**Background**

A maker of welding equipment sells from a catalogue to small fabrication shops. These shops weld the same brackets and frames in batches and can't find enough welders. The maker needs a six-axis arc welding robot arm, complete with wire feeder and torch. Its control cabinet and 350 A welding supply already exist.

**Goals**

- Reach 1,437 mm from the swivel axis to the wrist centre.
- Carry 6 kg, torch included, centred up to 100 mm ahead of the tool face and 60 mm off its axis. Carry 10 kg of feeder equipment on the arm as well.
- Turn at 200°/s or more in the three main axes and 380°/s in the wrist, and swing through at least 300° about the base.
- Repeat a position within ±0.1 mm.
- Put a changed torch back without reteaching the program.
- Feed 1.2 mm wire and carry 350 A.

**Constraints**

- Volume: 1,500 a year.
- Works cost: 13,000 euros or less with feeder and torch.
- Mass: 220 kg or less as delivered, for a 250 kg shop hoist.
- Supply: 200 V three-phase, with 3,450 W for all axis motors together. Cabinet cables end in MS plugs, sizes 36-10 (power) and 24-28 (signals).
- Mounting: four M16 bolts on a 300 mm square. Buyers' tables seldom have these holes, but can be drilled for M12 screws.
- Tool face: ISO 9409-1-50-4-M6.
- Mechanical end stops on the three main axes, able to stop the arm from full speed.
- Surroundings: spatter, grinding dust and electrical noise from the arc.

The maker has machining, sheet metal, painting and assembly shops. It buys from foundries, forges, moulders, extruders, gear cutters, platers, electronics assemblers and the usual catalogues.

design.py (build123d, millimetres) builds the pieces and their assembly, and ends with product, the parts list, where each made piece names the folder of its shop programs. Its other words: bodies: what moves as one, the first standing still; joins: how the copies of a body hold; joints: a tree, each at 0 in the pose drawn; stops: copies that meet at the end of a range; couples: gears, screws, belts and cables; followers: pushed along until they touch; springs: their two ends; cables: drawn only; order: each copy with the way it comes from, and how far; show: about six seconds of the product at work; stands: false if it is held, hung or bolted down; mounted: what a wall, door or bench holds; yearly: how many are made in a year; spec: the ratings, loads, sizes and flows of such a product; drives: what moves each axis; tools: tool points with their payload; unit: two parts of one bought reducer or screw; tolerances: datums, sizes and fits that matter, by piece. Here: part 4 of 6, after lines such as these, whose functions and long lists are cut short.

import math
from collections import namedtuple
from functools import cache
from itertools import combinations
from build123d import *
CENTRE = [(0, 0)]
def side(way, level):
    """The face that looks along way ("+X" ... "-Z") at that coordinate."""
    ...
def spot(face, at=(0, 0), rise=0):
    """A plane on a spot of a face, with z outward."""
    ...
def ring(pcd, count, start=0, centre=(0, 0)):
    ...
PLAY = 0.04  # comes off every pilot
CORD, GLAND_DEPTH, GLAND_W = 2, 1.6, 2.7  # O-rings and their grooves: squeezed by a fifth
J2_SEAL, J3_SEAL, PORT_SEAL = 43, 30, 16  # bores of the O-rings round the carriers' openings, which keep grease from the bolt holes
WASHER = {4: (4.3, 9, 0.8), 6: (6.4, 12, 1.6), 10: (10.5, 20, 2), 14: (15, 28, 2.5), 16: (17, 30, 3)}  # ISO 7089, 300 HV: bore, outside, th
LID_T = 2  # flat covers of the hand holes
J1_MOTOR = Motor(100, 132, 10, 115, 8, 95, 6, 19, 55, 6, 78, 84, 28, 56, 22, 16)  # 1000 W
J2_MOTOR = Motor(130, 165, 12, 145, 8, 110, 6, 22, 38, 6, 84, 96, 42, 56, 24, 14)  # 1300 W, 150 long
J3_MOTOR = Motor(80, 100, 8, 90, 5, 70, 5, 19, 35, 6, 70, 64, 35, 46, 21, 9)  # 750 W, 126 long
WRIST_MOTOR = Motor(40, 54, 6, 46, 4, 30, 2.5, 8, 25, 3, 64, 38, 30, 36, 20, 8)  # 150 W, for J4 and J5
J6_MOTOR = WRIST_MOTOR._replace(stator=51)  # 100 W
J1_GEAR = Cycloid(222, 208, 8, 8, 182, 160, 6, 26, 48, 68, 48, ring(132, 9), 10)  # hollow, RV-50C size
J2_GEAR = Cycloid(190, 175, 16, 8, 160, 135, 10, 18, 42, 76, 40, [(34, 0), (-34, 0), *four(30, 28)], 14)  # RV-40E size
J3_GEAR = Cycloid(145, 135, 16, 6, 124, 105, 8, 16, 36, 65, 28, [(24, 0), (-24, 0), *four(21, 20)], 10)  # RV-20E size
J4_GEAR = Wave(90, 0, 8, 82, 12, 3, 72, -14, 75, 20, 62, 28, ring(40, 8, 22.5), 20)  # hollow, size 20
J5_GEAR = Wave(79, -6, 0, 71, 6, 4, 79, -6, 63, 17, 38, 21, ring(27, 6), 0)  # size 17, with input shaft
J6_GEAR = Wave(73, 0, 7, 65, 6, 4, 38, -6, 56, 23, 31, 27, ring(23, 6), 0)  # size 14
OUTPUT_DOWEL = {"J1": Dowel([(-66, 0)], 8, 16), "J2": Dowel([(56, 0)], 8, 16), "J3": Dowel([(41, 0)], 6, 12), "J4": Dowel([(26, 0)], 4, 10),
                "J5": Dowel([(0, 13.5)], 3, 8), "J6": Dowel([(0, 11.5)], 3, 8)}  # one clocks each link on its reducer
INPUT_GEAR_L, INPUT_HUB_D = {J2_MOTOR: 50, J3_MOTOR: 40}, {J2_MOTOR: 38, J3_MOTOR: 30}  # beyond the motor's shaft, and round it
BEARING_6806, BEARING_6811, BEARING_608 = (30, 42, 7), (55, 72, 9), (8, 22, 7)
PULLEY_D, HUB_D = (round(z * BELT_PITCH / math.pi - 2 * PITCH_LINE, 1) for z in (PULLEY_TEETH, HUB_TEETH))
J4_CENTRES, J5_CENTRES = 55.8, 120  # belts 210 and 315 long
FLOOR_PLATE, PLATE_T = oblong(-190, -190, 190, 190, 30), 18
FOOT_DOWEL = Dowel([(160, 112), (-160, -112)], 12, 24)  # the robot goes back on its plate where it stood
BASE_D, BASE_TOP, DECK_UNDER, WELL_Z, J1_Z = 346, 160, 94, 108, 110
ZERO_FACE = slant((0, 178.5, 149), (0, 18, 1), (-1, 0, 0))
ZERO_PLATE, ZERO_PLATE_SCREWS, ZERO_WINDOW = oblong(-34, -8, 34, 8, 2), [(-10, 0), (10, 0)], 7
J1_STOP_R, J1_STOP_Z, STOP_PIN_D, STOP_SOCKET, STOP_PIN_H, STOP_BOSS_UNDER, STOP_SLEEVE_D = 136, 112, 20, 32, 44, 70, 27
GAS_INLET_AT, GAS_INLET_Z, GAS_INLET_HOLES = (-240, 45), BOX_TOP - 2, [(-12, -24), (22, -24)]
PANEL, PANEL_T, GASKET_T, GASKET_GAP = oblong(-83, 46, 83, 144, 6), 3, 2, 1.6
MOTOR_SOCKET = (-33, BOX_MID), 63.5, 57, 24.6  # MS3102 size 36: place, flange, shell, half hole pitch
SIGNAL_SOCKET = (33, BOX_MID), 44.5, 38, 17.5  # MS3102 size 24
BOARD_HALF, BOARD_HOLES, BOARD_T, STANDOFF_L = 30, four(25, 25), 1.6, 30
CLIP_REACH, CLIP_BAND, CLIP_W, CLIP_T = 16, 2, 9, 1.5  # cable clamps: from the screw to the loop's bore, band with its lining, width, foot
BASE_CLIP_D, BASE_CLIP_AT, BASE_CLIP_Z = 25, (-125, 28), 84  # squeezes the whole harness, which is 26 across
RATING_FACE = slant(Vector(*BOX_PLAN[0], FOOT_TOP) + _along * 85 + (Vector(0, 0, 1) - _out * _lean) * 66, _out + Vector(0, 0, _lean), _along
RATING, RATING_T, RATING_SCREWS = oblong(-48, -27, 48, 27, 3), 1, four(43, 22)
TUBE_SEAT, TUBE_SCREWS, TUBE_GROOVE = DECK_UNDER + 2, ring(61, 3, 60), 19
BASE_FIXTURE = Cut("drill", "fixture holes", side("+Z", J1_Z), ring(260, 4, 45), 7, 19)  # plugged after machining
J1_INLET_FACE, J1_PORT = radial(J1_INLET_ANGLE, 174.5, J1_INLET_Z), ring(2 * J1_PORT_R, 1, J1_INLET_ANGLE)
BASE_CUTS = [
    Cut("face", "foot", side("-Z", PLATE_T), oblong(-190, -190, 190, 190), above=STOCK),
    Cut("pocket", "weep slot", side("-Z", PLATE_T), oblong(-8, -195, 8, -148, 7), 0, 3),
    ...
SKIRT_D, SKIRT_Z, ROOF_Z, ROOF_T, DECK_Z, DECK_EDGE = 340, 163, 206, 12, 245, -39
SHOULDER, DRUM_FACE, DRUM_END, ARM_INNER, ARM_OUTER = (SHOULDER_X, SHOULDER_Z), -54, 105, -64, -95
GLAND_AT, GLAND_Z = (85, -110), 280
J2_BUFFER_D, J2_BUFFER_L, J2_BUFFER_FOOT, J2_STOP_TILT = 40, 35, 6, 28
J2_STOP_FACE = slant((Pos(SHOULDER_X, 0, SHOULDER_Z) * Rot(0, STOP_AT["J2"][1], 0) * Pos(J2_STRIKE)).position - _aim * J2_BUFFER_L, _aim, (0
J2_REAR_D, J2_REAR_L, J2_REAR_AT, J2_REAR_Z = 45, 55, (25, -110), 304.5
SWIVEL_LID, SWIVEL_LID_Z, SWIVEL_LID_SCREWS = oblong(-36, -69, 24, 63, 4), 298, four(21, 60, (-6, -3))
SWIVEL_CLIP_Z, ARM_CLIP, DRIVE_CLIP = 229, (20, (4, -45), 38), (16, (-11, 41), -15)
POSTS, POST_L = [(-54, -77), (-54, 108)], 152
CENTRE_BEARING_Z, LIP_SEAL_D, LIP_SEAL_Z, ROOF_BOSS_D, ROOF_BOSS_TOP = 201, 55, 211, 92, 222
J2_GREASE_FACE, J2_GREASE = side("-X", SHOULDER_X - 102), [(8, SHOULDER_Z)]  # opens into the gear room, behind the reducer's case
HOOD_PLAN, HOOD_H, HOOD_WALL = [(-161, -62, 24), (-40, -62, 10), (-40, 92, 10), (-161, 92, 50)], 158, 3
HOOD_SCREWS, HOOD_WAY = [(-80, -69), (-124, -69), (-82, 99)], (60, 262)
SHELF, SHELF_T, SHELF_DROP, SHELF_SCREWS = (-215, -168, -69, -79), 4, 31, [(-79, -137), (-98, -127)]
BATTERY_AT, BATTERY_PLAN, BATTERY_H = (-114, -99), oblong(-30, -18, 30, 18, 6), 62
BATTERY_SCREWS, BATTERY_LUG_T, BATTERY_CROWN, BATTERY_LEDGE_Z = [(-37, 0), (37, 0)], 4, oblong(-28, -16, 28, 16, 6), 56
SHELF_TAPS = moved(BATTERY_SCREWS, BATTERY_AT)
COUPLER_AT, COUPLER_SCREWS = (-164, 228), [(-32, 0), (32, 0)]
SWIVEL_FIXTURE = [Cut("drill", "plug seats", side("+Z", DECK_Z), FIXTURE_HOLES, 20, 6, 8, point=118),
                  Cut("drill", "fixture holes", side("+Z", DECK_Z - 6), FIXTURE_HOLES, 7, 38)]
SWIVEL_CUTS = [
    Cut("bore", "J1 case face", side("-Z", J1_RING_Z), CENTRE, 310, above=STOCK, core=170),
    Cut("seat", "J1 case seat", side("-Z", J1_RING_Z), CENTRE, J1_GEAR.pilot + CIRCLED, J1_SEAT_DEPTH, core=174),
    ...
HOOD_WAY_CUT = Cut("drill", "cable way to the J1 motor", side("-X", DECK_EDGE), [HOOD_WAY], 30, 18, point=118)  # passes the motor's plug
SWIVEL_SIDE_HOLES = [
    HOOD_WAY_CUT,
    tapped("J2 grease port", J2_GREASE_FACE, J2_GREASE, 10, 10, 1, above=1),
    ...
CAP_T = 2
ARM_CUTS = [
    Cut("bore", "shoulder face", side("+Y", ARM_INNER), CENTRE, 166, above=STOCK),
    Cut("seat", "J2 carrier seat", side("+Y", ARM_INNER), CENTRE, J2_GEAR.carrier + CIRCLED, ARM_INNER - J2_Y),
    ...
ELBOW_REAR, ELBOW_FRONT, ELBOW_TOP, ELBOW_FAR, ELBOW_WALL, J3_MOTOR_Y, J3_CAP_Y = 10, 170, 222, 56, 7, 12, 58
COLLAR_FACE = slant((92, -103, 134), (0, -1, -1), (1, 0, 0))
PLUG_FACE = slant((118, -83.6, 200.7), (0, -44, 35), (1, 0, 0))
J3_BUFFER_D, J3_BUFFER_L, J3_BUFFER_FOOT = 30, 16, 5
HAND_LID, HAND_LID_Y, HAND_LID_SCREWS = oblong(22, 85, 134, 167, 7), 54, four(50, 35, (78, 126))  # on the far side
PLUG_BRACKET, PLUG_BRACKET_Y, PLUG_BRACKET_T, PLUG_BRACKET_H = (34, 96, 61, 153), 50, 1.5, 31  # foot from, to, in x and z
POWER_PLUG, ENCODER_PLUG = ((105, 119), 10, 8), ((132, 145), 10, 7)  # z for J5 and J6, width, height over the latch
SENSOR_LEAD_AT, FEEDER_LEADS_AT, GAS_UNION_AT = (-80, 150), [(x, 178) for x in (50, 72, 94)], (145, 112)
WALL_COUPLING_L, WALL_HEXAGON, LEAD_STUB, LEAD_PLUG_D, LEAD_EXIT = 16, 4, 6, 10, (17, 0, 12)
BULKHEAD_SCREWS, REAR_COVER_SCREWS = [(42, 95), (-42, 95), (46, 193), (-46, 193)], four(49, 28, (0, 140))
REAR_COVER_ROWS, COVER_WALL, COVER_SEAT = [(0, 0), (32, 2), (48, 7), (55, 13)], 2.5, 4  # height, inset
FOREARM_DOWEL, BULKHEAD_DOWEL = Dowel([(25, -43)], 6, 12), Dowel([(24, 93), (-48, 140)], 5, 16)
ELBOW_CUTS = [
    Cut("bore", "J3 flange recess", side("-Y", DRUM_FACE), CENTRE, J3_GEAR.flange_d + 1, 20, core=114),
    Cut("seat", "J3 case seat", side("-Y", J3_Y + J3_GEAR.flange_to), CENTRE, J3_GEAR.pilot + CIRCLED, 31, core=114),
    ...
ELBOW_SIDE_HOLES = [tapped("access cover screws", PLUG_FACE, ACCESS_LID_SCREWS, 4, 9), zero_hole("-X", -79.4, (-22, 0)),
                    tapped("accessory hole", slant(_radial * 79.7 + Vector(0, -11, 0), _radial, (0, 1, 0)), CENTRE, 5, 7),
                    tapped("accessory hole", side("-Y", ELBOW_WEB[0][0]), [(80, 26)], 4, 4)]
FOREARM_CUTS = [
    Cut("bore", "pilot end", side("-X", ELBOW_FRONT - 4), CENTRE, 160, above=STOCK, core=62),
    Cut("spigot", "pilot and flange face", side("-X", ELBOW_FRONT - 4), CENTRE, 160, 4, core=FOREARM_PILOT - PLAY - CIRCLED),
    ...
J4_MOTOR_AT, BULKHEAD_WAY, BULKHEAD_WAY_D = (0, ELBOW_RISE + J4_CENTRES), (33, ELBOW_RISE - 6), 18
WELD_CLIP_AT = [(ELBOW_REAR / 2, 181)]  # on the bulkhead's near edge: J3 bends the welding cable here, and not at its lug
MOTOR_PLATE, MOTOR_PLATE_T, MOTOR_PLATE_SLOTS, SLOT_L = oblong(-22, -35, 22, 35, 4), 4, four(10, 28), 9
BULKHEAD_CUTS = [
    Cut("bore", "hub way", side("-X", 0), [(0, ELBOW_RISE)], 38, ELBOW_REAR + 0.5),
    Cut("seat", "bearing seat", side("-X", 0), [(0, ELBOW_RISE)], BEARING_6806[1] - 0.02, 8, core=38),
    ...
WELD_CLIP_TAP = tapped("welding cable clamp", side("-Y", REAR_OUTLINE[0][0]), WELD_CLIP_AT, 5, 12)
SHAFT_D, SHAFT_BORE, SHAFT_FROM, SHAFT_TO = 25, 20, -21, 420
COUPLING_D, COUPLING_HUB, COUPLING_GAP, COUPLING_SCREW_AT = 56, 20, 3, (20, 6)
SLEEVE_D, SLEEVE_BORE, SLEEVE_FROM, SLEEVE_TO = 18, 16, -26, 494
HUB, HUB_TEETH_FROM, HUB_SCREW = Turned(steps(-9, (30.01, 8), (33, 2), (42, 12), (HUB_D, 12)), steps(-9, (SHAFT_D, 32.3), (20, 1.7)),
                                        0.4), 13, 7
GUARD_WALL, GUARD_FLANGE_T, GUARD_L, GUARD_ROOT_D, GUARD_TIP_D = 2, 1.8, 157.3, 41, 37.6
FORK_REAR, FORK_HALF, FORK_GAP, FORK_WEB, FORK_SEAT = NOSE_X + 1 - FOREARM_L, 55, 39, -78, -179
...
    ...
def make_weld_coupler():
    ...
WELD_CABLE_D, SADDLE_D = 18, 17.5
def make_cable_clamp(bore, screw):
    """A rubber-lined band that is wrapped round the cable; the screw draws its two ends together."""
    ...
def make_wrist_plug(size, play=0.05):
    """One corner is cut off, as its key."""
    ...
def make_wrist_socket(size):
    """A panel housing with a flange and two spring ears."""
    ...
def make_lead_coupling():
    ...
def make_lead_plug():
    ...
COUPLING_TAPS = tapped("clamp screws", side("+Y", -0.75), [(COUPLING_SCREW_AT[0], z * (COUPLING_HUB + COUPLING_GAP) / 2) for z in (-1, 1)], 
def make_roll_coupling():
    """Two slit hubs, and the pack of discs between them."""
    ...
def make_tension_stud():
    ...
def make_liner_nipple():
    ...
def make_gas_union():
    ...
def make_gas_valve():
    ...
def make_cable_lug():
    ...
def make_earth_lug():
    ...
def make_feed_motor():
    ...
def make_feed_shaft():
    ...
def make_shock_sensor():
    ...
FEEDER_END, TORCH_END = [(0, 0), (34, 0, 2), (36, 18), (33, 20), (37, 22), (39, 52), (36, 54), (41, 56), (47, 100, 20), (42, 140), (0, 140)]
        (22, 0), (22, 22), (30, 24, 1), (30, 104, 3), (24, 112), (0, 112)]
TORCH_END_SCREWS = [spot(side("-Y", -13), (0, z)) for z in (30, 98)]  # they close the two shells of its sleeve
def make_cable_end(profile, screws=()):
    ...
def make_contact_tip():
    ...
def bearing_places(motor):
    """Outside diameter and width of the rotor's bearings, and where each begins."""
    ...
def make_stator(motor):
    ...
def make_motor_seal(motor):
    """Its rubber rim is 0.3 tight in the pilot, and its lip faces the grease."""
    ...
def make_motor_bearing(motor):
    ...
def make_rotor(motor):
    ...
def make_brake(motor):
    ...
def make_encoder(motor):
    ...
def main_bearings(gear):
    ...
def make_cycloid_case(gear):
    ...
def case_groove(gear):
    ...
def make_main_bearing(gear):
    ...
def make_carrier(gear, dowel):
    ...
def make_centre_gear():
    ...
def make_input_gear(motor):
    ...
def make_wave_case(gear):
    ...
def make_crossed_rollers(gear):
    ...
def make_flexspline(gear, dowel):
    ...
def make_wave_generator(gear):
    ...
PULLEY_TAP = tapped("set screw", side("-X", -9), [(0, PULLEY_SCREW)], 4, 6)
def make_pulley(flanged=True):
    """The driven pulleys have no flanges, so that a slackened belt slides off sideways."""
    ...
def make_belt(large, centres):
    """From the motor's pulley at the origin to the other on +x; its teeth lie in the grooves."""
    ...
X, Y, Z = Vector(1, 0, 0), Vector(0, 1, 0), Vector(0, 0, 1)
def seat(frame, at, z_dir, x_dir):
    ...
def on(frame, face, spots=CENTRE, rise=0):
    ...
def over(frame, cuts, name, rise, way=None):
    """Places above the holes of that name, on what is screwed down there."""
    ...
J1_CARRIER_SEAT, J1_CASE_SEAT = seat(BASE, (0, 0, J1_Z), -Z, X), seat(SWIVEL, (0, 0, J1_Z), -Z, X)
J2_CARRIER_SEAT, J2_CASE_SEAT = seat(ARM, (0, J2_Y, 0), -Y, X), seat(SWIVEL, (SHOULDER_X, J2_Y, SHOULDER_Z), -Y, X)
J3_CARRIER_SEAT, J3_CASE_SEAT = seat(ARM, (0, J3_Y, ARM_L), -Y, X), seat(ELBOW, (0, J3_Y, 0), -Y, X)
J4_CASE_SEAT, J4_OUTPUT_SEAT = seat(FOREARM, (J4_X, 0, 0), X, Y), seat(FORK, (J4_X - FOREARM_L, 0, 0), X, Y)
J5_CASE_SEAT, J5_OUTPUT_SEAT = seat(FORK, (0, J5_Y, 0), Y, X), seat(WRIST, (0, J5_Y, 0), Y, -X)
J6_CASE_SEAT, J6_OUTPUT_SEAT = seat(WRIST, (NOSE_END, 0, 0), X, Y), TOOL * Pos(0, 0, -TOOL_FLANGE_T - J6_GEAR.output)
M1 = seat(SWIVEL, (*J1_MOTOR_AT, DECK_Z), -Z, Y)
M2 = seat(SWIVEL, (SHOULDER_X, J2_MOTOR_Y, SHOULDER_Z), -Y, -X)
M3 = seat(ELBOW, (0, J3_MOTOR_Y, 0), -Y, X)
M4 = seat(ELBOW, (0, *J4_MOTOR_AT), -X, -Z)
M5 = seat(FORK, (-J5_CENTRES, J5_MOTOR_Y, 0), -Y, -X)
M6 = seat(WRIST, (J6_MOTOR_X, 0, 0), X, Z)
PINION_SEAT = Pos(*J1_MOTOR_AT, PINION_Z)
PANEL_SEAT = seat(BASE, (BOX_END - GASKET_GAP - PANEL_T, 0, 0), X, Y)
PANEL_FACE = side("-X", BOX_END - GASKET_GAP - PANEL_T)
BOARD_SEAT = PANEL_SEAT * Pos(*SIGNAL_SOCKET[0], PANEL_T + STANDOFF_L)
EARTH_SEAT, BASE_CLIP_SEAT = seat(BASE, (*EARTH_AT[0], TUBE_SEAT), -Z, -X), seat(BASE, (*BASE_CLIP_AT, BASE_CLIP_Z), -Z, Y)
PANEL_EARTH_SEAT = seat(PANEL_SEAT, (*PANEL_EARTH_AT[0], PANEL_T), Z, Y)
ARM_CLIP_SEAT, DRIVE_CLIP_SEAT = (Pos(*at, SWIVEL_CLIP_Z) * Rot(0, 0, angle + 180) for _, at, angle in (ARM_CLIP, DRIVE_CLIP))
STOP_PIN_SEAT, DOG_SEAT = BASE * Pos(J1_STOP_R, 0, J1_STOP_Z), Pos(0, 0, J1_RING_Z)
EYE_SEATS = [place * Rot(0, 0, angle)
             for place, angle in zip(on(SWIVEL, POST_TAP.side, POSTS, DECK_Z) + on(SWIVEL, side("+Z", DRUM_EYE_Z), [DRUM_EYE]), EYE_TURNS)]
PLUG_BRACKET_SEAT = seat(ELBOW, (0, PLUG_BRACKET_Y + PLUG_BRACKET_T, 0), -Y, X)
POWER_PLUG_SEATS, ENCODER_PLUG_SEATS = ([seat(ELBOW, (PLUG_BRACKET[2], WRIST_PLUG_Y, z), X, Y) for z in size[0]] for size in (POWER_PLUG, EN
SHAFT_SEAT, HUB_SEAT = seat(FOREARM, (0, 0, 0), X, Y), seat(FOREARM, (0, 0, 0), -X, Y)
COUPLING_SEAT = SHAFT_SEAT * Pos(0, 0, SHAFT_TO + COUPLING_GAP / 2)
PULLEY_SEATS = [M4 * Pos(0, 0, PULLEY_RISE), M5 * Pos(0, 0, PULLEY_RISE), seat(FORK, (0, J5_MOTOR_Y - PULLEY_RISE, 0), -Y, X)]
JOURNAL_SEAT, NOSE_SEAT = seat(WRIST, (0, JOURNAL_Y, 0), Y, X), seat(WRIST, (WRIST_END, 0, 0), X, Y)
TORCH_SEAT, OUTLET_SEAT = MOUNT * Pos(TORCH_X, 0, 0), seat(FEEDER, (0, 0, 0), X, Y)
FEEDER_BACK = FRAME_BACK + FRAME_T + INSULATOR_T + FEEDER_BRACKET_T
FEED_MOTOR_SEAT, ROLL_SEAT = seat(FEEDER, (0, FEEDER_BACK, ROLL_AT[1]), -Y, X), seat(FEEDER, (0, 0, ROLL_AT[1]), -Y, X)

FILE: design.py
IDLER_SEAT = seat(FEEDER, (0, -BEARING_608[2] / 2, IDLER_AT[1]), Y, X)
STUD_SEAT, GUIDE_SEAT, SPRING_SEAT = (FEEDER * Pos(*STUD_AT, z) for z in (STUD_PIVOT_Z, LEVER_TOP, LEVER_TOP + GUIDE_T))
LUG_SEAT = seat(FEEDER, (OUTLET_TAPS_Z, LUG_FACE, 0), -Y, -Z) * Rot(0, 0, -LUG_TURN)
WELD_CLIP_SEAT = on(ELBOW, WELD_CLIP_TAP.side, WELD_CLIP_AT)[0] * Rot(0, 0, FEEDER_TILT - LUG_TURN)
SADDLE_SEATS = over(ARM, ARM_CUTS, "saddle screw", 0)
UNION_SEAT = seat(ELBOW, (GAS_UNION_AT[0], ELBOW_FAR, GAS_UNION_AT[1]), Y, -Z)
VALVE_SEAT = seat(ELBOW, (VALVE_AT[0], WEB_Y + FEEDER_BRACKET_T, VALVE_AT[1]), Y, X)
LEAD_SEATS = on(ELBOW, side("+Y", ELBOW_FAR), FEEDER_LEADS_AT) + over(ELBOW, ELBOW_CUTS, "sensor lead coupling", 0)
DEVICE_PLUG_SEATS = [place * Pos(0, 0, WALL_HEXAGON) * Rot(0, 0, angle) for place, angle in zip(LEAD_SEATS, (-130, -120, -90, 115))]
HARNESS_PLUG_SEATS = [seat(place, (0, 0, -WALL_COUPLING_L), -Z, X) * Rot(0, 0, angle) for place, angle in zip(LEAD_SEATS, (-40, -40, -40, -35))]
PLUG_SEATS = over(SWIVEL, SWIVEL_CUTS, "J1 grease outlet", 0) + over(ARM, ARM_CUTS, "grease ports", 0)

CAP, BUTTON, HEX, SET = "ISO4762", "ISO7380", "ISO4017", "ISO4026"
# Cap screws are grade 12.9. Every screw and stud goes in with medium thread locker, which also seals the tapped holes that go through
SCREWS = {  # body, standard, thread, length, places
    "Anchor bolt": ("base", HEX, 16, 40, over(BASE, BASE_CUTS, "anchor seats", 3)),
    "J1 carrier bolt": ("base", CAP, 10, 30, over(BASE, BASE_CUTS, "carrier bolt seats", 0)),
    "Cable tube screw": ("base", CAP, 5, 12, over(BASE, BASE_CUTS, "cable tube screws", 5)),
    "Earth screw": ("base", BUTTON, 4, 6, over(BASE, BASE_CUTS, "earth screw", 1)),
    "Panel earth screw": ("base", BUTTON, 4, 6, [PANEL_EARTH_SEAT * Pos(0, 0, 1)]),
    "J1 bumper screw": ("base", CAP, 8, 20, over(BASE, BASE_CUTS, "stop screw seat", 0)),
    "Base clamp screw": ("base", BUTTON, 5, 10, over(BASE, BASE_CUTS, "harness clamp screw", CLIP_T)),
    "Gas inlet screw": ("base", CAP, 5, 12, over(BASE, BASE_CUTS, "gas inlet screws", 5)),
    "Connector plate screw": ("base", CAP, 5, 12, over(BASE, BASE_CUTS, "connector plate screws", GASKET_GAP + PANEL_T)),
    "Socket screw": ("base", BUTTON, 3, 6, on(BASE, PANEL_FACE, SOCKET_SCREWS, 3)),
    "Board screw": ("base", BUTTON, 3, 6, on(BOARD_SEAT, side("+Z", BOARD_T), BOARD_HOLES)),
    "Rating plate screw": ("base", BUTTON, 3, 6, on(BASE, RATING_FACE, RATING_SCREWS, RATING_T)),
    "Zero plate screw": ("base", BUTTON, 3, 6, on(BASE, ZERO_FACE, ZERO_PLATE_SCREWS, RATING_T)),
    "J1 case bolt": ("swivel", CAP, 8, 35, over(SWIVEL, SWIVEL_CUTS, "J1 case bolts", 22)),
    "Stop dog screw": ("swivel", CAP, 6, 45, over(DOG_SEAT, DOG_CUTS, "screw", 0)),
    "Swivel clamp screw": ("swivel", BUTTON, 5, 10, over(SWIVEL, SWIVEL_SIDE_HOLES, "harness clamp screws", CLIP_T)),
    "Swivel cover screw": ("swivel", BUTTON, 4, 10, over(SWIVEL, SWIVEL_SIDE_HOLES, "hand hole screws", LID_T)),
    "J1 motor bolt": ("swivel", CAP, 8, 25, over(SWIVEL, SWIVEL_CUTS, "J1 motor bolts", J1_MOTOR.flange)),
    "Pinion set screw": ("J1 rotor", SET, 6, 8, on(PINION_SEAT, side("-X", -J1_MOTOR.shaft / 2), PINION_TAP.spots, 8)),
    "Hood screw": ("swivel", BUTTON, 5, 12, over(SWIVEL, SWIVEL_CUTS, "hood screws", HOOD_WALL)),
    "Cable bracket screw": ("swivel", CAP, 6, 12, over(SWIVEL, SWIVEL_CUTS, "cable bracket screws", SHELF_T)),
    "Battery cover screw": ("swivel", BUTTON, 4, 8, on(SWIVEL, side("+Z", DECK_Z + SHELF_T), SHELF_TAPS, BATTERY_LUG_T)),
    "Coupler screw": ("swivel", CAP, 4, 8, on(SWIVEL, side("-Y", SHELF[1]), LIP_TAPS, 4)),
    "J2 case bolt": ("swivel", CAP, 8, 40, over(SWIVEL, SWIVEL_CUTS, "J2 case bolts", 24)),
    "J2 motor bolt": ("swivel", CAP, 8, 25, over(SWIVEL, SWIVEL_CUTS, "J2 motor bolts", J2_MOTOR.flange)),
    "J2 input screw": ("J2 rotor", CAP, 6, 60, [M2 * Pos(0, 0, J2_MOTOR.shaft_l + INPUT_GEAR_L[J2_MOTOR])]),
    "Shoulder cap screw": ("swivel", BUTTON, 5, 10, over(SWIVEL, SWIVEL_CUTS, "cap screws", CAP_T)),
    "J2 bumper screw": ("swivel", CAP, 8, 20, over(SWIVEL, SWIVEL_SIDE_HOLES, "stop screw", J2_BUFFER_FOOT)),
    "J2 rear bumper screw": ("swivel", CAP, 8, 20, over(SWIVEL, SWIVEL_CUTS, "rear stop screw", J2_BUFFER_FOOT)),
    "J2 carrier bolt": ("upper arm", CAP, 14, 45, over(ARM, ARM_CUTS, "shoulder bolts", WASHER[14][2])),
    "J3 carrier bolt": ("upper arm", CAP, 10, 40, over(ARM, ARM_CUTS, "elbow bolts", WASHER[10][2])),
    "Saddle screw": ("upper arm", BUTTON, 4, 10, over(ARM, ARM_CUTS, "saddle screw", CLIP_T)),
    "J3 case bolt": ("elbow", CAP, 6, 30, over(ELBOW, ELBOW_CUTS, "J3 case bolts", 20)),
    "J3 bumper screw": ("elbow", CAP, 5, 16, over(ELBOW, ELBOW_CUTS, "stop screw", J3_BUFFER_FOOT)),
    "J3 motor bolt": ("elbow", CAP, 5, 20, over(ELBOW, ELBOW_CUTS, "J3 motor bolts", J3_MOTOR.flange)),
    "J3 input screw": ("J3 rotor", CAP, 6, 50, [M3 * Pos(0, 0, J3_MOTOR.shaft_l + INPUT_GEAR_L[J3_MOTOR])]),
    "Elbow cap screw": ("elbow", BUTTON, 4, 10, over(ELBOW, ELBOW_CUTS, "cap screws", CAP_T)),
    "Forearm bolt": ("elbow", CAP, 8, 35, over(FOREARM, FOREARM_CUTS, "bolt scallops", 0)),
    "J4 gear screw": ("elbow", CAP, 3, 16, over(FOREARM, FOREARM_CUTS, "J4 gear screws", 8)),
    "Bulkhead screw": ("elbow", CAP, 5, 20, over(ELBOW, BULKHEAD_CUTS, "bulkhead screws", 0)),
    "J4 motor screw": ("elbow", CAP, 4, 10, on(M4, side("-Z", -WRIST_MOTOR.flange), ring(WRIST_MOTOR.pcd, 4, 45))),
    "J4 plate screw": ("elbow", BUTTON, 4, 12, on(M4, side("+Z", MOTOR_PLATE_T), MOTOR_PLATE_SLOTS)),
    "Rear cover screw": ("elbow", CAP, 4, 12, on(ELBOW, side("-X", -COVER_SEAT), REAR_COVER_SCREWS)),
    "Access cover screw": ("elbow", BUTTON, 4, 8, over(ELBOW, ELBOW_SIDE_HOLES, "access cover screws", LID_T)),
    "Hand hole screw": ("elbow", BUTTON, 4, 8, over(ELBOW, ELBOW_CUTS, "hand hole screws", LID_T)),
    "Plug bracket screw": ("elbow", BUTTON, 3, 6, over(ELBOW, ELBOW_CUTS, "plug bracket screws", PLUG_BRACKET_T)),
    "Coupling clamp screw": ("J4 shaft", CAP, 5, 20, on(COUPLING_SEAT, side("+Y", COUPLING_SCREW_AT[1]), COUPLING_TAPS.spots)),
    "Roll pulley set screw": ("J4 shaft", SET, 5, 8, [on(SHAFT_SEAT, flat.side, [(0, -HUB_SCREW)], 8)[0] for flat in SHAFT_FLATS]),
    **{f"{body} set screw": (body, SET, 4, 5, on(place, PULLEY_TAP.side, PULLEY_TAP.spots))
       for body, place in zip(("J4 rotor", "J5 rotor", "J5 input"), PULLEY_SEATS)},
    "J4 output screw": ("fork", CAP, 4, 16, on(FORK, side("+X", FORK_SEAT), J4_GEAR.spots)),
    "J5 gear screw": ("fork", CAP, 4, 12, over(FORK, FORK_CUTS, "J5 gear screws", 6)),
    "J5 motor screw": ("fork", CAP, 4, 10, on(M5, side("-Z", -WRIST_MOTOR.flange), ring(WRIST_MOTOR.pcd, 4, 45))),
    "J5 plate screw": ("fork", BUTTON, 4, 12, on(M5, side("+Z", MOTOR_PLATE_T), MOTOR_PLATE_SLOTS)),
    "Retainer screw": ("fork", BUTTON, 3, 8, over(FORK, FORK_CUTS, "retainer screws", RETAINER[2])),
    "Belt cover screw": ("fork", CAP, 4, 12, over(FORK, FORK_CUTS, "cover screws", COVER_SEAT, -Y)),
    "Cable cover screw": ("fork", CAP, 4, 12, over(FORK, FORK_CUTS, "cover screws", COVER_SEAT, Y)),
    "J5 output screw": ("wrist", CAP, 4, 16, on(WRIST, side("+Y", J5_SCREW_Y), J5_GEAR.spots, WASHER[4][2])),
    "Journal screw": ("wrist", CAP, 3, 25, over(JOURNAL_SEAT, JOURNAL_CUTS, "journal screws", 0)),
    "Nose screw": ("wrist", CAP, 4, 20, over(WRIST, WRIST_CUTS, "nose screws", NOSE_FLANGE_T)),
    "J6 motor screw": ("wrist", CAP, 4, 12, over(NOSE_SEAT, NOSE_CUTS, "J6 motor screws", J6_MOTOR.flange)),
    "J6 gear screw": ("wrist", CAP, 4, 16, over(NOSE_SEAT, NOSE_CUTS, "J6 gear screws", 7)),
    "J6 output screw": ("tool", CAP, 4, 12, over(TOOL, TOOL_FLANGE_CUTS, "J6 output screws", -TOOL_FLANGE_T)),
    "Tool screw": ("tool", CAP, 6, 20, on(TOOL, side("+Z", BRACKET_T), TOOL_SCREWS)),
    "Sensor foot screw": ("tool", CAP, 5, 20, on(TOOL, CRANK_BACK, SENSOR_SCREWS)),
    "Sensor head screw": ("tool", CAP, 6, 45, over(MOUNT, CLAMP_CUTS, "sensor screws", 0)),
    "Torch clamp screw": ("tool", CAP, 5, 30, over(MOUNT, CLAMP_CAP_CUTS, "cap screws", 0)),
    "Feeder bracket screw": ("elbow", CAP, 6, 16, over(ELBOW, ELBOW_CUTS, "feeder bracket screws", FEEDER_BRACKET_T)),
    "Feeder frame screw": ("elbow", CAP, 6, 25, on(FEEDER, side("+Y", FEEDER_BACK), FRAME_SCREWS, 4.6)),
    "Feed motor screw": ("elbow", CAP, 4, 10, on(FEEDER, side("+Y", FEEDER_BACK), FEED_MOTOR_SCREWS, FEED_MOTOR_FLANGE)),
    "Valve screw": ("elbow", BUTTON, 4, 6, on(VALVE_SEAT, side("+Z", 2), VALVE_SCREWS)),
    "Outlet cap screw": ("elbow", BUTTON, 6, 30, over(FEEDER, OUTLET_CAP_CUTS, "cap screws", 0)),
    "Lug bolt": ("elbow", HEX, 8, 16, [LUG_SEAT * Pos(0, 0, LUG_T + LUG_WASHER[2])]),
    "Weld clamp screw": ("elbow", CAP, 5, 12, [WELD_CLIP_SEAT * Pos(0, 0, CLIP_T)]),
    "Feed roll set screw": ("feed roll", SET, 4, 5, on(ROLL_SEAT * Rot(0, 0, -90), side("-X", -4.5), FEED_ROLL_TAP.spots, 5)),
    "Pressure roll axle": ("pressure lever", CAP, 8, 20, [IDLER_SEAT * Pos(0, 0, BEARING_608[2])])}
DOWELS = {  # body, the piece that it is pressed into, its size, and the face between the two pieces
    "Foot dowel": ("base", "Floor plate", FOOT_DOWEL, BASE, side("+Z", PLATE_T)),
    "J1 dowel": ("base", "Base", OUTPUT_DOWEL["J1"], BASE, side("+Z", J1_Z)),
    "J2 dowel": ("upper arm", "Upper arm", OUTPUT_DOWEL["J2"], J2_CARRIER_SEAT, side("-Z", 0)),
    "J3 dowel": ("upper arm", "Upper arm", OUTPUT_DOWEL["J3"], J3_CARRIER_SEAT, side("-Z", 0)),
    "Forearm dowel": ("elbow", "Elbow housing", FOREARM_DOWEL, FOREARM, side("+X", ELBOW_FRONT)),
    "Bulkhead dowel": ("elbow", "Elbow housing", BULKHEAD_DOWEL, ELBOW, side("-X", ELBOW_REAR)),
    "J4 dowel": ("fork", "Wrist fork", OUTPUT_DOWEL["J4"], J4_OUTPUT_SEAT, side("-Z", J4_GEAR.output)),
    "J5 dowel": ("wrist", "Wrist body", OUTPUT_DOWEL["J5"], J5_OUTPUT_SEAT, side("-Z", J5_GEAR.output)),
    "J6 dowel": ("tool", "Tool flange", OUTPUT_DOWEL["J6"], J6_OUTPUT_SEAT, side("-Z", J6_GEAR.output)),
    "Tool pin": ("tool", "Tool flange", TOOL_PIN, TOOL, side("+Z", 0)),
    "Sensor dowel": ("tool", "Torch bracket", SENSOR_DOWEL, MOUNT, side("-Z", 0)),
    "Clamp dowel": ("tool", "Torch clamp", CLAMP_DOWEL, MOUNT, side("+Z", -SENSOR_L)),
    "Lever stop": ("elbow", "Feeder frame", LEVER_STOP, FEEDER, side("-Y", LEVER_Y))}
# A diamond pin is pressed in with its lands square to the line to the round dowel or the pilot that centres the piece. So it only
# clocks the piece, and takes up the scatter of their distance
DIAMOND_PINS = {**{f"{pair} dowel": f"{pair} diamond pin" for pair in ("Foot", "Bulkhead", "Sensor", "Clamp")},  # the second of a pair
                **{name: name for name in ("J1 dowel", "J2 dowel", "J3 dowel")}}  # the one beside a pilot
ROUND_PINS = {name: spots for name, (_, _, dowel, _, _) in DOWELS.items() if (spots := dowel.spots[:-1] if name in DIAMOND_PINS else dowel.spots)}


def copies(places, piece):
    return [place * piece for place in places]


def screws(name):
    _, standard, d, length, places = SCREWS[name]
    return copies(places, make_screw(standard, d, length))


def dowels(name):
    _, _, dowel, frame, face = DOWELS[name]
    return copies(on(frame, face, ROUND_PINS[name], -dowel.length / 2), make_dowel(dowel.d, dowel.length))


def diamond_pin(name):
    _, _, dowel, frame, face = DOWELS[name]
    centre, here = (spot(face, at, -dowel.length / 2).origin for at in (CENTRE + dowel.spots)[-2:])
    return seat(frame, here, face.out, centre - here) * make_diamond_pin(dowel.d, dowel.length)


def motor_bearings(place, motor):
    return copies([place * Pos(0, 0, z) for z in bearing_places(motor)[2]], make_motor_bearing(motor))


def gear_bearings(place, gear):
    return copies([place * Pos(0, 0, z) for z in main_bearings(gear)], make_main_bearing(gear))


if __name__ == "__main__":
    assembly = Compound(children=[
        BASE * make_floor_plate(),  # Floor plate-1
        BASE * make_base(),  # Base-1
        *copies(over(BASE, BASE_CUTS, "anchor seats", 0), make_ring(*WASHER[16])),  # Anchor washer
        BASE * RATING_FACE.plane.location * make_rating_plate(),  # Rating plate-1
        BASE * ZERO_FACE.plane.location * make_zero_plate(),  # Zero plate-1
        PANEL_SEAT * Pos(0, 0, PANEL_T - (GASKET_T - GASKET_GAP) / 2) * make_connector_gasket(),  # Connector gasket-1
        PANEL_SEAT * make_connector_plate(),  # Connector plate-1
        BASE * spot(PANEL_FACE, MOTOR_SOCKET[0]).location * make_socket(MOTOR_SOCKET),  # Motor socket-1
        BASE * spot(PANEL_FACE, SIGNAL_SOCKET[0]).location * make_socket(SIGNAL_SOCKET),  # Signal socket-1
        *copies(on(PANEL_SEAT, side("+Z", PANEL_T), STANDOFFS), make_spacer()),  # Board spacer
        BOARD_SEAT * make_encoder_board(),  # Encoder board-1
        BASE * Pos(*GAS_INLET_AT, GAS_INLET_Z) * make_gas_inlet(),  # Gas inlet-1
        BASE * Pos(0, 0, TUBE_SEAT) * make_cable_tube(),  # Cable tube-1
        BASE * Pos(0, 0, TUBE_SEAT + TUBE_GROOVE + GLAND_W / 2) * make_o_ring(J1_GEAR.bore - 2 * GLAND_DEPTH),  # Cable tube O-ring-1
        *copies([EARTH_SEAT, PANEL_EARTH_SEAT], make_earth_lug()),  # Earth lug
        *copies(on(BASE, side("+Z", WELL_Z), BASE_FIXTURE.spots), round_part(-10, (BASE_FIXTURE.d + 0.5, 10), (11, 1.5))),  # Well plug
        *copies(over(BASE, BASE_CUTS, "port seal recess", -GLAND_DEPTH / 2), make_o_ring(PORT_SEAL)),  # J1 port O-ring
        BASE * J1_INLET_FACE.plane.location * round_part(-8, (10, 8), socket=(5, -4, 0)),  # J1 inlet plug-1
        BASE_CLIP_SEAT * make_cable_clamp(BASE_CLIP_D, 5),  # Base harness clamp-1
        STOP_PIN_SEAT * make_j1_stop_pin(),  # J1 stop pin-1
        STOP_PIN_SEAT * make_ring(STOP_PIN_D - 0.4, STOP_SLEEVE_D, STOP_PIN_H),  # J1 bumper-1
        J1_CARRIER_SEAT * make_carrier(J1_GEAR, OUTPUT_DOWEL["J1"]),  # J1 reducer carrier-1
        J1_CASE_SEAT * make_cycloid_case(J1_GEAR),  # J1 reducer case-1
        *gear_bearings(J1_CASE_SEAT, J1_GEAR),  # J1 main bearing
        SWIVEL * make_centre_gear(),  # J1 centre gear-1
        J1_CASE_SEAT * case_groove(J1_GEAR) * make_o_ring(J1_GEAR.pilot - 2 * GLAND_DEPTH),  # J1 case O-ring-1
        SWIVEL * make_swivel_body(),  # Swivel body-1
        DOG_SEAT * make_j1_stop_dog(),  # J1 stop dog-1
        ARM_CLIP_SEAT * make_cable_clamp(ARM_CLIP[0], 5),  # Arm harness clamp-1
        DRIVE_CLIP_SEAT * make_cable_clamp(DRIVE_CLIP[0], 5),  # Drive harness clamp-1
        Pos(0, 0, SWIVEL_LID_Z) * make_swivel_cover(),  # Swivel cover-1
        Pos(0, 0, LIP_SEAL_Z) * make_lip_seal(),  # Lip seal-1
        Pos(0, 0, CENTRE_BEARING_Z) * make_bearing_ring(BEARING_6811, False),  # Centre bearing outer-1
        Pos(0, 0, CENTRE_BEARING_Z) * make_bearing_ring(BEARING_6811, True),  # Centre bearing inner-1
        *copies(over(SWIVEL, SWIVEL_FIXTURE, "plug seats", 0), round_part(-5.8, (SWIVEL_FIXTURE[0].d + 0.5, 5.5))),  # Deck plug
        PINION_SEAT * make_j1_pinion(),  # J1 pinion-1
        M1 * make_stator(J1_MOTOR),  # J1 stator-1
        M1 * Rot(0, 0, 90) * make_rotor(J1_MOTOR),  # J1 rotor-1
        *motor_bearings(M1, J1_MOTOR),  # J1 motor bearing
        M1 * make_motor_seal(J1_MOTOR),  # J1 motor seal-1
        M1 * make_brake(J1_MOTOR),  # J1 brake-1
        M1 * make_encoder(J1_MOTOR),  # J1 encoder-1
        M1 * Pos(0, 0, 3) * make_o_ring(J1_MOTOR.pilot - 2.4, 1.5),  # J1 motor O-ring-1
        M2 * make_stator(J2_MOTOR),  # J2 stator-1
        M2 * make_rotor(J2_MOTOR),  # J2 rotor-1
        *motor_bearings(M2, J2_MOTOR),  # J2 motor bearing
        M2 * make_motor_seal(J2_MOTOR),  # J2 motor seal-1
        M2 * make_brake(J2_MOTOR),  # J2 brake-1
        M2 * make_encoder(J2_MOTOR),  # J2 encoder-1
        M2 * Pos(0, 0, 3) * make_o_ring(J2_MOTOR.pilot - 2.4, 1.5),  # J2 motor O-ring-1
        M3 * make_stator(J3_MOTOR),  # J3 stator-1
        M3 * make_rotor(J3_MOTOR),  # J3 rotor-1
        *motor_bearings(M3, J3_MOTOR),  # J3 motor bearing
        M3 * make_motor_seal(J3_MOTOR),  # J3 motor seal-1
        M3 * make_brake(J3_MOTOR),  # J3 brake-1
        M3 * make_encoder(J3_MOTOR),  # J3 encoder-1
        M3 * Pos(0, 0, 3) * make_o_ring(J3_MOTOR.pilot - 2.4, 1.5),  # J3 motor O-ring-1
        M4 * make_stator(WRIST_MOTOR),  # J4 stator-1
        M4 * make_rotor(WRIST_MOTOR),  # J4 rotor-1
        *motor_bearings(M4, WRIST_MOTOR),  # J4 motor bearing

        M4 * make_brake(WRIST_MOTOR),  # J4 brake-1
        M4 * make_encoder(WRIST_MOTOR),  # J4 encoder-1
        M5 * make_stator(WRIST_MOTOR),  # J5 stator-1
        M5 * make_rotor(WRIST_MOTOR),  # J5 rotor-1
        *motor_bearings(M5, WRIST_MOTOR),  # J5 motor bearing
        M5 * make_brake(WRIST_MOTOR),  # J5 brake-1
        M5 * make_encoder(WRIST_MOTOR),  # J5 encoder-1
        M6 * make_stator(J6_MOTOR),  # J6 stator-1
        M6 * make_rotor(J6_MOTOR),  # J6 rotor-1
        *motor_bearings(M6, J6_MOTOR),  # J6 motor bearing
        M6 * make_brake(J6_MOTOR),  # J6 brake-1
        M6 * make_encoder(J6_MOTOR),  # J6 encoder-1
        Pos(0, 0, DECK_Z) * make_motor_hood(),  # Motor hood-1
        spot(HOOD_WAY_CUT.side, HOOD_WAY).location * round_part(-13, (HOOD_WAY_CUT.d + 0.6, 13), (HOOD_WAY_CUT.d + 3, 0.8), bore=20),  # Hood grommet-1
        SWIVEL * make_cable_bracket(),  # Cable bracket-1
        Pos(*BATTERY_AT, DECK_Z + SHELF_T) * make_battery_pack(),  # Battery pack-1
        Pos(*BATTERY_AT, DECK_Z + SHELF_T) * make_battery_cover(),  # Battery cover-1
        spot(side("-Y", SHELF[1]), COUPLER_AT).location * make_weld_coupler(),  # Weld coupler-1
        *copies(on(SWIVEL, side("+Z", DECK_Z), POSTS), make_lifting_post()),  # Lifting post
        *copies(EYE_SEATS, make_eye_bolt()),  # Eye bolt
        Pos(*GLAND_AT, GLAND_Z) * round_part(-11, (36, 11), (52, 6), (46, 3), (50, 7), bore=30),  # Conduit gland-1
        J2_STOP_FACE.plane.location * make_stop_bumper(J2_BUFFER_D, J2_BUFFER_L),  # J2 bumper-1
        Pos(*J2_REAR_AT, J2_REAR_Z) * make_stop_bumper(J2_REAR_D, J2_REAR_L),  # J2 rear bumper-1
        *copies(PLUG_SEATS, round_part(-8, (10, 8), (14, 3), socket=(5, -2, 3))),  # Grease plug
        spot(J2_GREASE_FACE, *J2_GREASE).location * round_part(-8, (10, 8), socket=(5, -4, 0)),  # J2 vent plug-1
        J2_CASE_SEAT * make_cycloid_case(J2_GEAR),  # J2 reducer case-1
        *gear_bearings(J2_CASE_SEAT, J2_GEAR),  # J2 main bearing
        J2_CARRIER_SEAT * make_carrier(J2_GEAR, OUTPUT_DOWEL["J2"]),  # J2 reducer carrier-1
        M2 * make_input_gear(J2_MOTOR),  # J2 input gear-1
        J2_CASE_SEAT * case_groove(J2_GEAR) * make_o_ring(J2_GEAR.pilot - 2 * GLAND_DEPTH),  # J2 case O-ring-1
        spot(side("+Y", DRUM_END), SHOULDER).location * make_shoulder_cap(),  # Shoulder cap-1
        ARM * make_upper_arm(),  # Upper arm-1
        *copies(over(ARM, ARM_CUTS, "J2 seal recess", -GLAND_DEPTH / 2), make_o_ring(J2_SEAL)),  # J2 carrier O-ring
        *copies(over(ARM, ARM_CUTS, "J3 seal recess", -GLAND_DEPTH / 2), make_o_ring(J3_SEAL)),  # J3 carrier O-ring
        *copies(over(ARM, ARM_CUTS, "port seal recesses", -GLAND_DEPTH / 2), make_o_ring(PORT_SEAL)),  # Port O-ring
        *copies(over(ARM, ARM_CUTS, "shoulder bolts", 0), make_ring(*WASHER[14])),  # J2 carrier washer
        *copies(over(ARM, ARM_CUTS, "elbow bolts", 0), make_ring(*WASHER[10])),  # J3 carrier washer
        *copies(SADDLE_SEATS, make_cable_clamp(SADDLE_D, 4)),  # Cable saddle
        J3_CARRIER_SEAT * make_carrier(J3_GEAR, OUTPUT_DOWEL["J3"]),  # J3 reducer carrier-1
        J3_CASE_SEAT * make_cycloid_case(J3_GEAR),  # J3 reducer case-1
        *gear_bearings(J3_CASE_SEAT, J3_GEAR),  # J3 main bearing
        M3 * make_input_gear(J3_MOTOR),  # J3 input gear-1
        J3_CASE_SEAT * case_groove(J3_GEAR) * make_o_ring(J3_GEAR.pilot - 2 * GLAND_DEPTH),  # J3 case O-ring-1
        ELBOW * make_elbow_housing(),  # Elbow housing-1
        *copies(over(ELBOW, ELBOW_CUTS, "stop screw", 0), make_j3_bumper()),  # J3 bumper
        ELBOW * spot(side("+Y", J3_CAP_Y)).location * make_elbow_cap(),  # Elbow cap-1
        ELBOW * COLLAR_FACE.plane.location * round_part(-14, (36, 14), (50, 28), (46, 12), bore=30, flats=(52, 8, 28)),  # Conduit collar-1
        ELBOW * PLUG_FACE.plane.location * make_access_cover(),  # Access cover-1
        ELBOW * spot(PLUG_FACE, rise=LID_T).location * make_access_plug(),  # Access plug-1
        seat(ELBOW, (0, HAND_LID_Y + LID_T, 0), -Y, X) * make_hand_hole_cover(),  # Hand hole cover-1
        seat(FOREARM, (ELBOW_FRONT - 6 + GUARD_FLANGE_T, 0, 0), -X, Y) * make_shaft_guard(),  # Shaft guard-1
        *copies(LEAD_SEATS, make_lead_coupling()),  # Lead coupling
        *copies(HARNESS_PLUG_SEATS + DEVICE_PLUG_SEATS, make_lead_plug()),  # Lead plug
        UNION_SEAT * make_gas_union(),  # Gas union-1
        ELBOW * make_bulkhead(),  # Bulkhead-1
        PLUG_BRACKET_SEAT * make_plug_bracket(),  # Plug bracket-1
        *copies(POWER_PLUG_SEATS, make_wrist_socket(POWER_PLUG)),  # Wrist socket
        *copies(ENCODER_PLUG_SEATS, make_wrist_socket(ENCODER_PLUG)),  # Wrist encoder socket
        *copies(POWER_PLUG_SEATS, make_wrist_plug(POWER_PLUG)),  # Wrist plug
        *copies(ENCODER_PLUG_SEATS, make_wrist_plug(ENCODER_PLUG)),  # Wrist encoder plug
        seat(ELBOW, (0, *BULKHEAD_WAY), -X, Y) * round_part(-ELBOW_REAR, (BULKHEAD_WAY_D + 0.6, ELBOW_REAR), (BULKHEAD_WAY_D + 3, 2), bore=11.5),  # Bulkhead grommet-1
        HUB_SEAT * Pos(0, 0, -SLEEVE_FROM) * round_part(-8, (SLEEVE_BORE + 0.4, 8), (19, 2), bore=13.5),  # Sleeve grommet-1
        HUB_SEAT * Pos(0, 0, -8) * make_bearing_ring(BEARING_6806, False),  # Roll shaft bearing outer-1
        HUB_SEAT * Pos(0, 0, -8) * make_bearing_ring(BEARING_6806, True),  # Roll shaft bearing inner-1
        *copies([M4, M5], make_motor_plate()),  # Motor plate
        *copies(PULLEY_SEATS[:2], make_pulley()),  # Pulley
        PULLEY_SEATS[2] * make_pulley(flanged=False),  # Plain pulley-1
        HUB_SEAT * make_roll_pulley(),  # Roll pulley-1
        M4 * make_belt(HUB_D, J4_CENTRES),  # J4 belt-1
        seat(ELBOW, (0, 0, 0), -X, -Y) * make_rear_cover(),  # Rear cover-1
        FOREARM * make_forearm_tube(),  # Forearm tube-1
        SHAFT_SEAT * make_roll_shaft(),  # Roll shaft-1
        COUPLING_SEAT * make_roll_coupling(),  # Roll coupling-1
        HUB_SEAT * Pos(0, 0, -SHAFT_FROM) * make_sleeve_bush(),  # Sleeve bush-1
        SHAFT_SEAT * make_cable_sleeve(),  # Cable sleeve-1
        J4_CASE_SEAT * make_wave_case(J4_GEAR),  # J4 circular spline-1
        J4_CASE_SEAT * make_crossed_rollers(J4_GEAR),  # J4 crossed rollers-1
        J4_CASE_SEAT * make_wave_generator(J4_GEAR),  # J4 wave generator-1
        J4_OUTPUT_SEAT * make_flexspline(J4_GEAR, OUTPUT_DOWEL["J4"]),  # J4 flexspline-1
        J5_CASE_SEAT * make_wave_case(J5_GEAR),  # J5 circular spline-1
        J5_CASE_SEAT * make_crossed_rollers(J5_GEAR),  # J5 crossed rollers-1
        J5_CASE_SEAT * make_wave_generator(J5_GEAR),  # J5 wave generator-1
        J5_OUTPUT_SEAT * make_flexspline(J5_GEAR, OUTPUT_DOWEL["J5"]),  # J5 flexspline-1
        J6_CASE_SEAT * make_wave_case(J6_GEAR),  # J6 circular spline-1
        J6_CASE_SEAT * make_crossed_rollers(J6_GEAR),  # J6 crossed rollers-1
        J6_CASE_SEAT * Rot(0, 0, 90) * make_wave_generator(J6_GEAR),  # J6 wave generator-1
        J6_OUTPUT_SEAT * make_flexspline(J6_GEAR, OUTPUT_DOWEL["J6"]),  # J6 flexspline-1
        FORK * make_wrist_fork(),  # Wrist fork-1
        seat(FORK, (FORK_WEB, 0, 0), X, Y) * make_fork_end_cap(),  # Fork end cap-1
        M5 * Rot(0, 0, 180) * make_belt(PULLEY_D, J5_CENTRES),  # J5 belt-1
        *copies(on(FORK, side("-Y", -FORK_HALF)) + on(FORK, side("+Y", FORK_HALF)), make_side_cover()),  # Side cover
        seat(FORK, (0, FORK_HALF, 0), -Y, X) * make_bearing_ring(BEARING_6811, False),  # Wrist bearing outer-1
        seat(FORK, (0, FORK_HALF, 0), -Y, X) * make_bearing_ring(BEARING_6811, True),  # Wrist bearing inner-1
        seat(FORK, (0, FORK_HALF, 0), Y, X) * make_bearing_retainer(),  # Bearing retainer-1
        WRIST * make_wrist_body(),  # Wrist body-1
        *copies(on(WRIST, side("+Y", J5_SCREW_Y), J5_GEAR.spots), make_ring(*WASHER[4])),  # J5 output washer
        JOURNAL_SEAT * make_wrist_journal(),  # Wrist journal-1
        NOSE_SEAT * make_wrist_nose(),  # Wrist nose-1
        TOOL * Pos(0, 0, -TOOL_FLANGE_T) * make_tool_flange(),  # Tool flange-1
        TOOL * make_torch_bracket(),  # Torch bracket-1
        MOUNT * make_shock_sensor(),  # Shock sensor-1
        MOUNT * make_torch_clamp(),  # Torch clamp-1
        MOUNT * make_clamp_cap(),  # Clamp cap-1
        TORCH_SEAT * make_torch_sleeve(),  # Torch sleeve-1
        TORCH_SEAT * make_torch_body(),  # Torch body-1
        seat(TORCH_SEAT, (-KEY_FROM, 0, KEY_Z), -X, Y) * make_dowel(KEY_D - 0.02, KEY_L),  # Torch key-1
        TORCH_SEAT * make_torch_neck(),  # Torch neck-1
        TORCH_SEAT * Pos(0, 0, NECK_SEAT) * make_neck_nut(),  # Neck nut-1
        TIP * make_tip_holder(),  # Tip holder-1
        TIP * spot(TIP_TAP.side).location * make_contact_tip(),  # Contact tip-1
        TIP * make_nozzle_insulator(),  # Nozzle insulator-1
        TIP * make_gas_nozzle(),  # Gas nozzle-1
        seat(TORCH_SEAT, (0, 0, TORCH_TOP), -Z, X) * make_cable_end(TORCH_END, TORCH_END_SCREWS),  # Torch cable front end-1
        OUTLET_SEAT * Pos(0, 0, 125) * make_cable_end(FEEDER_END),  # Torch cable rear end-1
        ELBOW * make_feeder_bracket(),  # Feeder bracket-1
        seat(FEEDER, (0, FEEDER_BACK - FEEDER_BRACKET_T, 0), -Y, X) * make_feeder_insulator(),  # Feeder insulator-1
        *copies(on(FEEDER, side("+Y", FEEDER_BACK), FRAME_SCREWS), make_frame_bush()),  # Frame bush
        *copies(on(FEEDER, side("+Y", FEEDER_BACK), FRAME_SCREWS, 3), make_ring(*WASHER[6])),  # Frame washer
        FEEDER * make_feeder_frame(),  # Feeder frame-1
        FEED_MOTOR_SEAT * make_feed_motor(),  # Feed motor-1
        FEED_MOTOR_SEAT * Rot(0, 0, -90) * make_feed_shaft(),  # Feed motor shaft-1
        ROLL_SEAT * Rot(0, 0, -90) * make_feed_roll(),  # Feed roll-1
        FEEDER * make_pressure_lever(),  # Pressure lever-1
        FEEDER * spot(side("-Y", LEVER_Y), PIVOT_AT).location * round_part(-11, (6, 11), (8 - PLAY, 12.2), (13, 5.5), socket=(4, 14, 18)),  # Lever pivot-1
        IDLER_SEAT * Pos(0, 0, -1.6) * make_ring(8.4, 12, 1.6),  # Pressure roll shim-1
        IDLER_SEAT * make_bearing_ring(BEARING_608, True),  # Pressure roll inner-1
        IDLER_SEAT * make_bearing_ring(BEARING_608, False),  # Pressure roll outer-1
        STUD_SEAT * make_tension_stud(),  # Tension stud-1
        seat(STUD_SEAT, (-10, 0, 0), X, Y) * make_dowel(5, 20),  # Stud pivot-1
        STUD_SEAT * Pos(0, 0, STUD_EYE_D / 2) * make_ring(5.3, STUD_W, LEVER_TOP - GUIDE_DROP - STUD_PIVOT_Z - STUD_EYE_D / 2),  # Stud spacer-1
        GUIDE_SEAT * make_spring_guide(),  # Spring guide-1
        SPRING_SEAT * make_pressure_spring(),  # Pressure spring-1
        SPRING_SEAT * Pos(0, 0, SPRING_L) * round_part(0, (12, 6), (22, 8), bore=5),  # Tension nut-1
        seat(FEEDER, (FRAME[0][0], 0, 0), -X, Y) * round_part(-36, (7, 14), (12, 22), (16, 12), (24, 34), (18, 12), bore=3, flats=(19, 0, 8)),  # Wire inlet-1
        OUTLET_SEAT * make_wire_outlet(),  # Wire outlet-1
        OUTLET_SEAT * make_liner_nipple(),  # Liner nipple-1
        FEEDER * make_outlet_cap(),  # Outlet cap-1
        LUG_SEAT * make_cable_lug(),  # Cable lug-1
        LUG_SEAT * Pos(0, 0, LUG_T) * make_ring(*LUG_WASHER),  # Lug washer-1
        WELD_CLIP_SEAT * make_cable_clamp(SADDLE_D, 5),  # Weld cable clamp-1
        seat(FEEDER, (OUTLET_TAPS_Z, NIPPLE_FACE, 0), Y, X) * round_part(-5, (5, 5), (6, 16), bore=2.5, flats=(8, 0, 4)),  # Gas nipple-1
        VALVE_SEAT * make_gas_valve(),  # Gas valve-1
        *screws("Anchor bolt"),  # Anchor bolt
        *screws("J1 carrier bolt"),  # J1 carrier bolt
        *screws("Cable tube screw"),  # Cable tube screw
        *screws("Earth screw"),  # Earth screw
        *screws("Panel earth screw"),  # Panel earth screw
        *screws("J1 bumper screw"),  # J1 bumper screw
        *screws("Gas inlet screw"),  # Gas inlet screw
        *screws("Connector plate screw"),  # Connector plate screw
        *screws("Socket screw"),  # Socket screw
        *screws("Board screw"),  # Board screw
        *screws("Rating plate screw"),  # Rating plate screw
        *screws("Zero plate screw"),  # Zero plate screw
        *screws("J1 case bolt"),  # J1 case bolt
        *screws("Base clamp screw"),  # Base clamp screw
        *screws("Stop dog screw"),  # Stop dog screw
        *screws("Swivel clamp screw"),  # Swivel clamp screw
        *screws("Swivel cover screw"),  # Swivel cover screw
        *screws("J1 motor bolt"),  # J1 motor bolt
        *screws("Pinion set screw"),  # Pinion set screw
        *screws("Hood screw"),  # Hood screw
        *screws("Cable bracket screw"),  # Cable bracket screw
        *screws("Battery cover screw"),  # Battery cover screw
        *screws("Coupler screw"),  # Coupler screw
        *screws("J2 case bolt"),  # J2 case bolt
        *screws("J2 motor bolt"),  # J2 motor bolt
        *screws("J2 input screw"),  # J2 input screw
        *screws("Shoulder cap screw"),  # Shoulder cap screw
        *screws("J2 bumper screw"),  # J2 bumper screw
        *screws("J2 rear bumper screw"),  # J2 rear bumper screw
        *screws("J2 carrier bolt"),  # J2 carrier bolt
        *screws("J3 carrier bolt"),  # J3 carrier bolt
        *screws("Saddle screw"),  # Saddle screw
        *screws("J3 case bolt"),  # J3 case bolt
        *screws("J3 bumper screw"),  # J3 bumper screw
        *screws("J3 motor bolt"),  # J3 motor bolt
        *screws("J3 input screw"),  # J3 input screw
        *screws("Elbow cap screw"),  # Elbow cap screw
        *screws("Forearm bolt"),  # Forearm bolt
        *screws("J4 gear screw"),  # J4 gear screw
        *screws("Bulkhead screw"),  # Bulkhead screw
        *screws("J4 motor screw"),  # J4 motor screw
        *screws("J4 plate screw"),  # J4 plate screw
        *screws("Rear cover screw"),  # Rear cover screw
        *screws("Access cover screw"),  # Access cover screw
        *screws("Hand hole screw"),  # Hand hole screw
        *screws("Plug bracket screw"),  # Plug bracket screw
        *screws("Coupling clamp screw"),  # Coupling clamp screw
        *screws("Roll pulley set screw"),  # Roll pulley set screw
        *screws("J4 output screw"),  # J4 output screw
        *screws("J5 gear screw"),  # J5 gear screw
        *screws("J5 motor screw"),  # J5 motor screw
        *screws("J5 plate screw"),  # J5 plate screw
        *screws("Retainer screw"),  # Retainer screw
        *screws("Belt cover screw"),  # Belt cover screw
        *screws("Cable cover screw"),  # Cable cover screw
        *screws("J5 output screw"),  # J5 output screw
        *screws("Journal screw"),  # Journal screw
        *screws("Nose screw"),  # Nose screw
        *screws("J6 motor screw"),  # J6 motor screw
        *screws("J6 gear screw"),  # J6 gear screw
        *screws("J6 output screw"),  # J6 output screw
        *screws("Tool screw"),  # Tool screw
        *screws("Sensor foot screw"),  # Sensor foot screw
        *screws("Sensor head screw"),  # Sensor head screw
        *screws("Torch clamp screw"),  # Torch clamp screw
        *screws("Feeder bracket screw"),  # Feeder bracket screw
        *screws("Feeder frame screw"),  # Feeder frame screw
        *screws("Feed motor screw"),  # Feed motor screw
        *screws("Valve screw"),  # Valve screw
        *screws("Outlet cap screw"),  # Outlet cap screw
        *screws("Lug bolt"),  # Lug bolt
        *screws("Weld clamp screw"),  # Weld clamp screw
        *screws("Feed roll set screw"),  # Feed roll set screw
        *screws("Pressure roll axle"),  # Pressure roll axle
        *screws("J4 rotor set screw"),  # J4 rotor set screw
        *screws("J5 rotor set screw"),  # J5 rotor set screw
        *screws("J5 input set screw"),  # J5 input set screw
        *dowels("Foot dowel"),  # Foot dowel
        diamond_pin("Foot dowel"),  # Foot diamond pin-1
        diamond_pin("J1 dowel"),  # J1 dowel-1
        diamond_pin("J2 dowel"),  # J2 dowel-1
        diamond_pin("J3 dowel"),  # J3 dowel-1
        *dowels("Forearm dowel"),  # Forearm dowel
        *dowels("Bulkhead dowel"),  # Bulkhead dowel
        diamond_pin("Bulkhead dowel"),  # Bulkhead diamond pin-1
        *dowels("J4 dowel"),  # J4 dowel
        *dowels("J5 dowel"),  # J5 dowel
        *dowels("J6 dowel"),  # J6 dowel
        *dowels("Tool pin"),  # Tool pin
        *dowels("Sensor dowel"),  # Sensor dowel
        diamond_pin("Sensor dowel"),  # Sensor diamond pin-1
        *dowels("Clamp dowel"),  # Clamp dowel
        diamond_pin("Clamp dowel"),  # Clamp diamond pin-1
        *dowels("Lever stop"),  # Lever stop
    ])


# ---------------------------------------------------------------- pieces, by the body that carries them
DARK, WHITE, DARK_RESIN, WHITE_RESIN = "#57534f paint", "#e4e1d8 paint", "#46434a plastic", "#e4e1d8 plastic"
IRON, CAST_ALLOY, ALLOY, SHEET, C45, BRASS = "cast iron", "aluminium A356", "aluminium 6061-T6", "mild steel S235", "steel C45", "brass C360"


def made(material, finish, **more):
    return {"material": material, "finish": finish, **more}


def bought(name, grams, finish="steel", material="steel", *threads):
    return {"bought": name, "grams": grams, "finish": finish, "material": material, **({"threads": sum(threads, [])} if threads else {})}


def thread(male, d, pitch, start, end):
    return [{"male": male, "d": d, "pitch": pitch, "from": [0, 0, start], "to": [0, 0, end]}]


def tapped_in(*cuts):
    return [{"male": False, "d": cut.d, "pitch": round(cut.d - cut.core, 2), "from": list(spot(cut.side, at).origin),
             "to": list(spot(cut.side, at, -cut.depth).origin)} for cut in cuts for at in cut.spots]
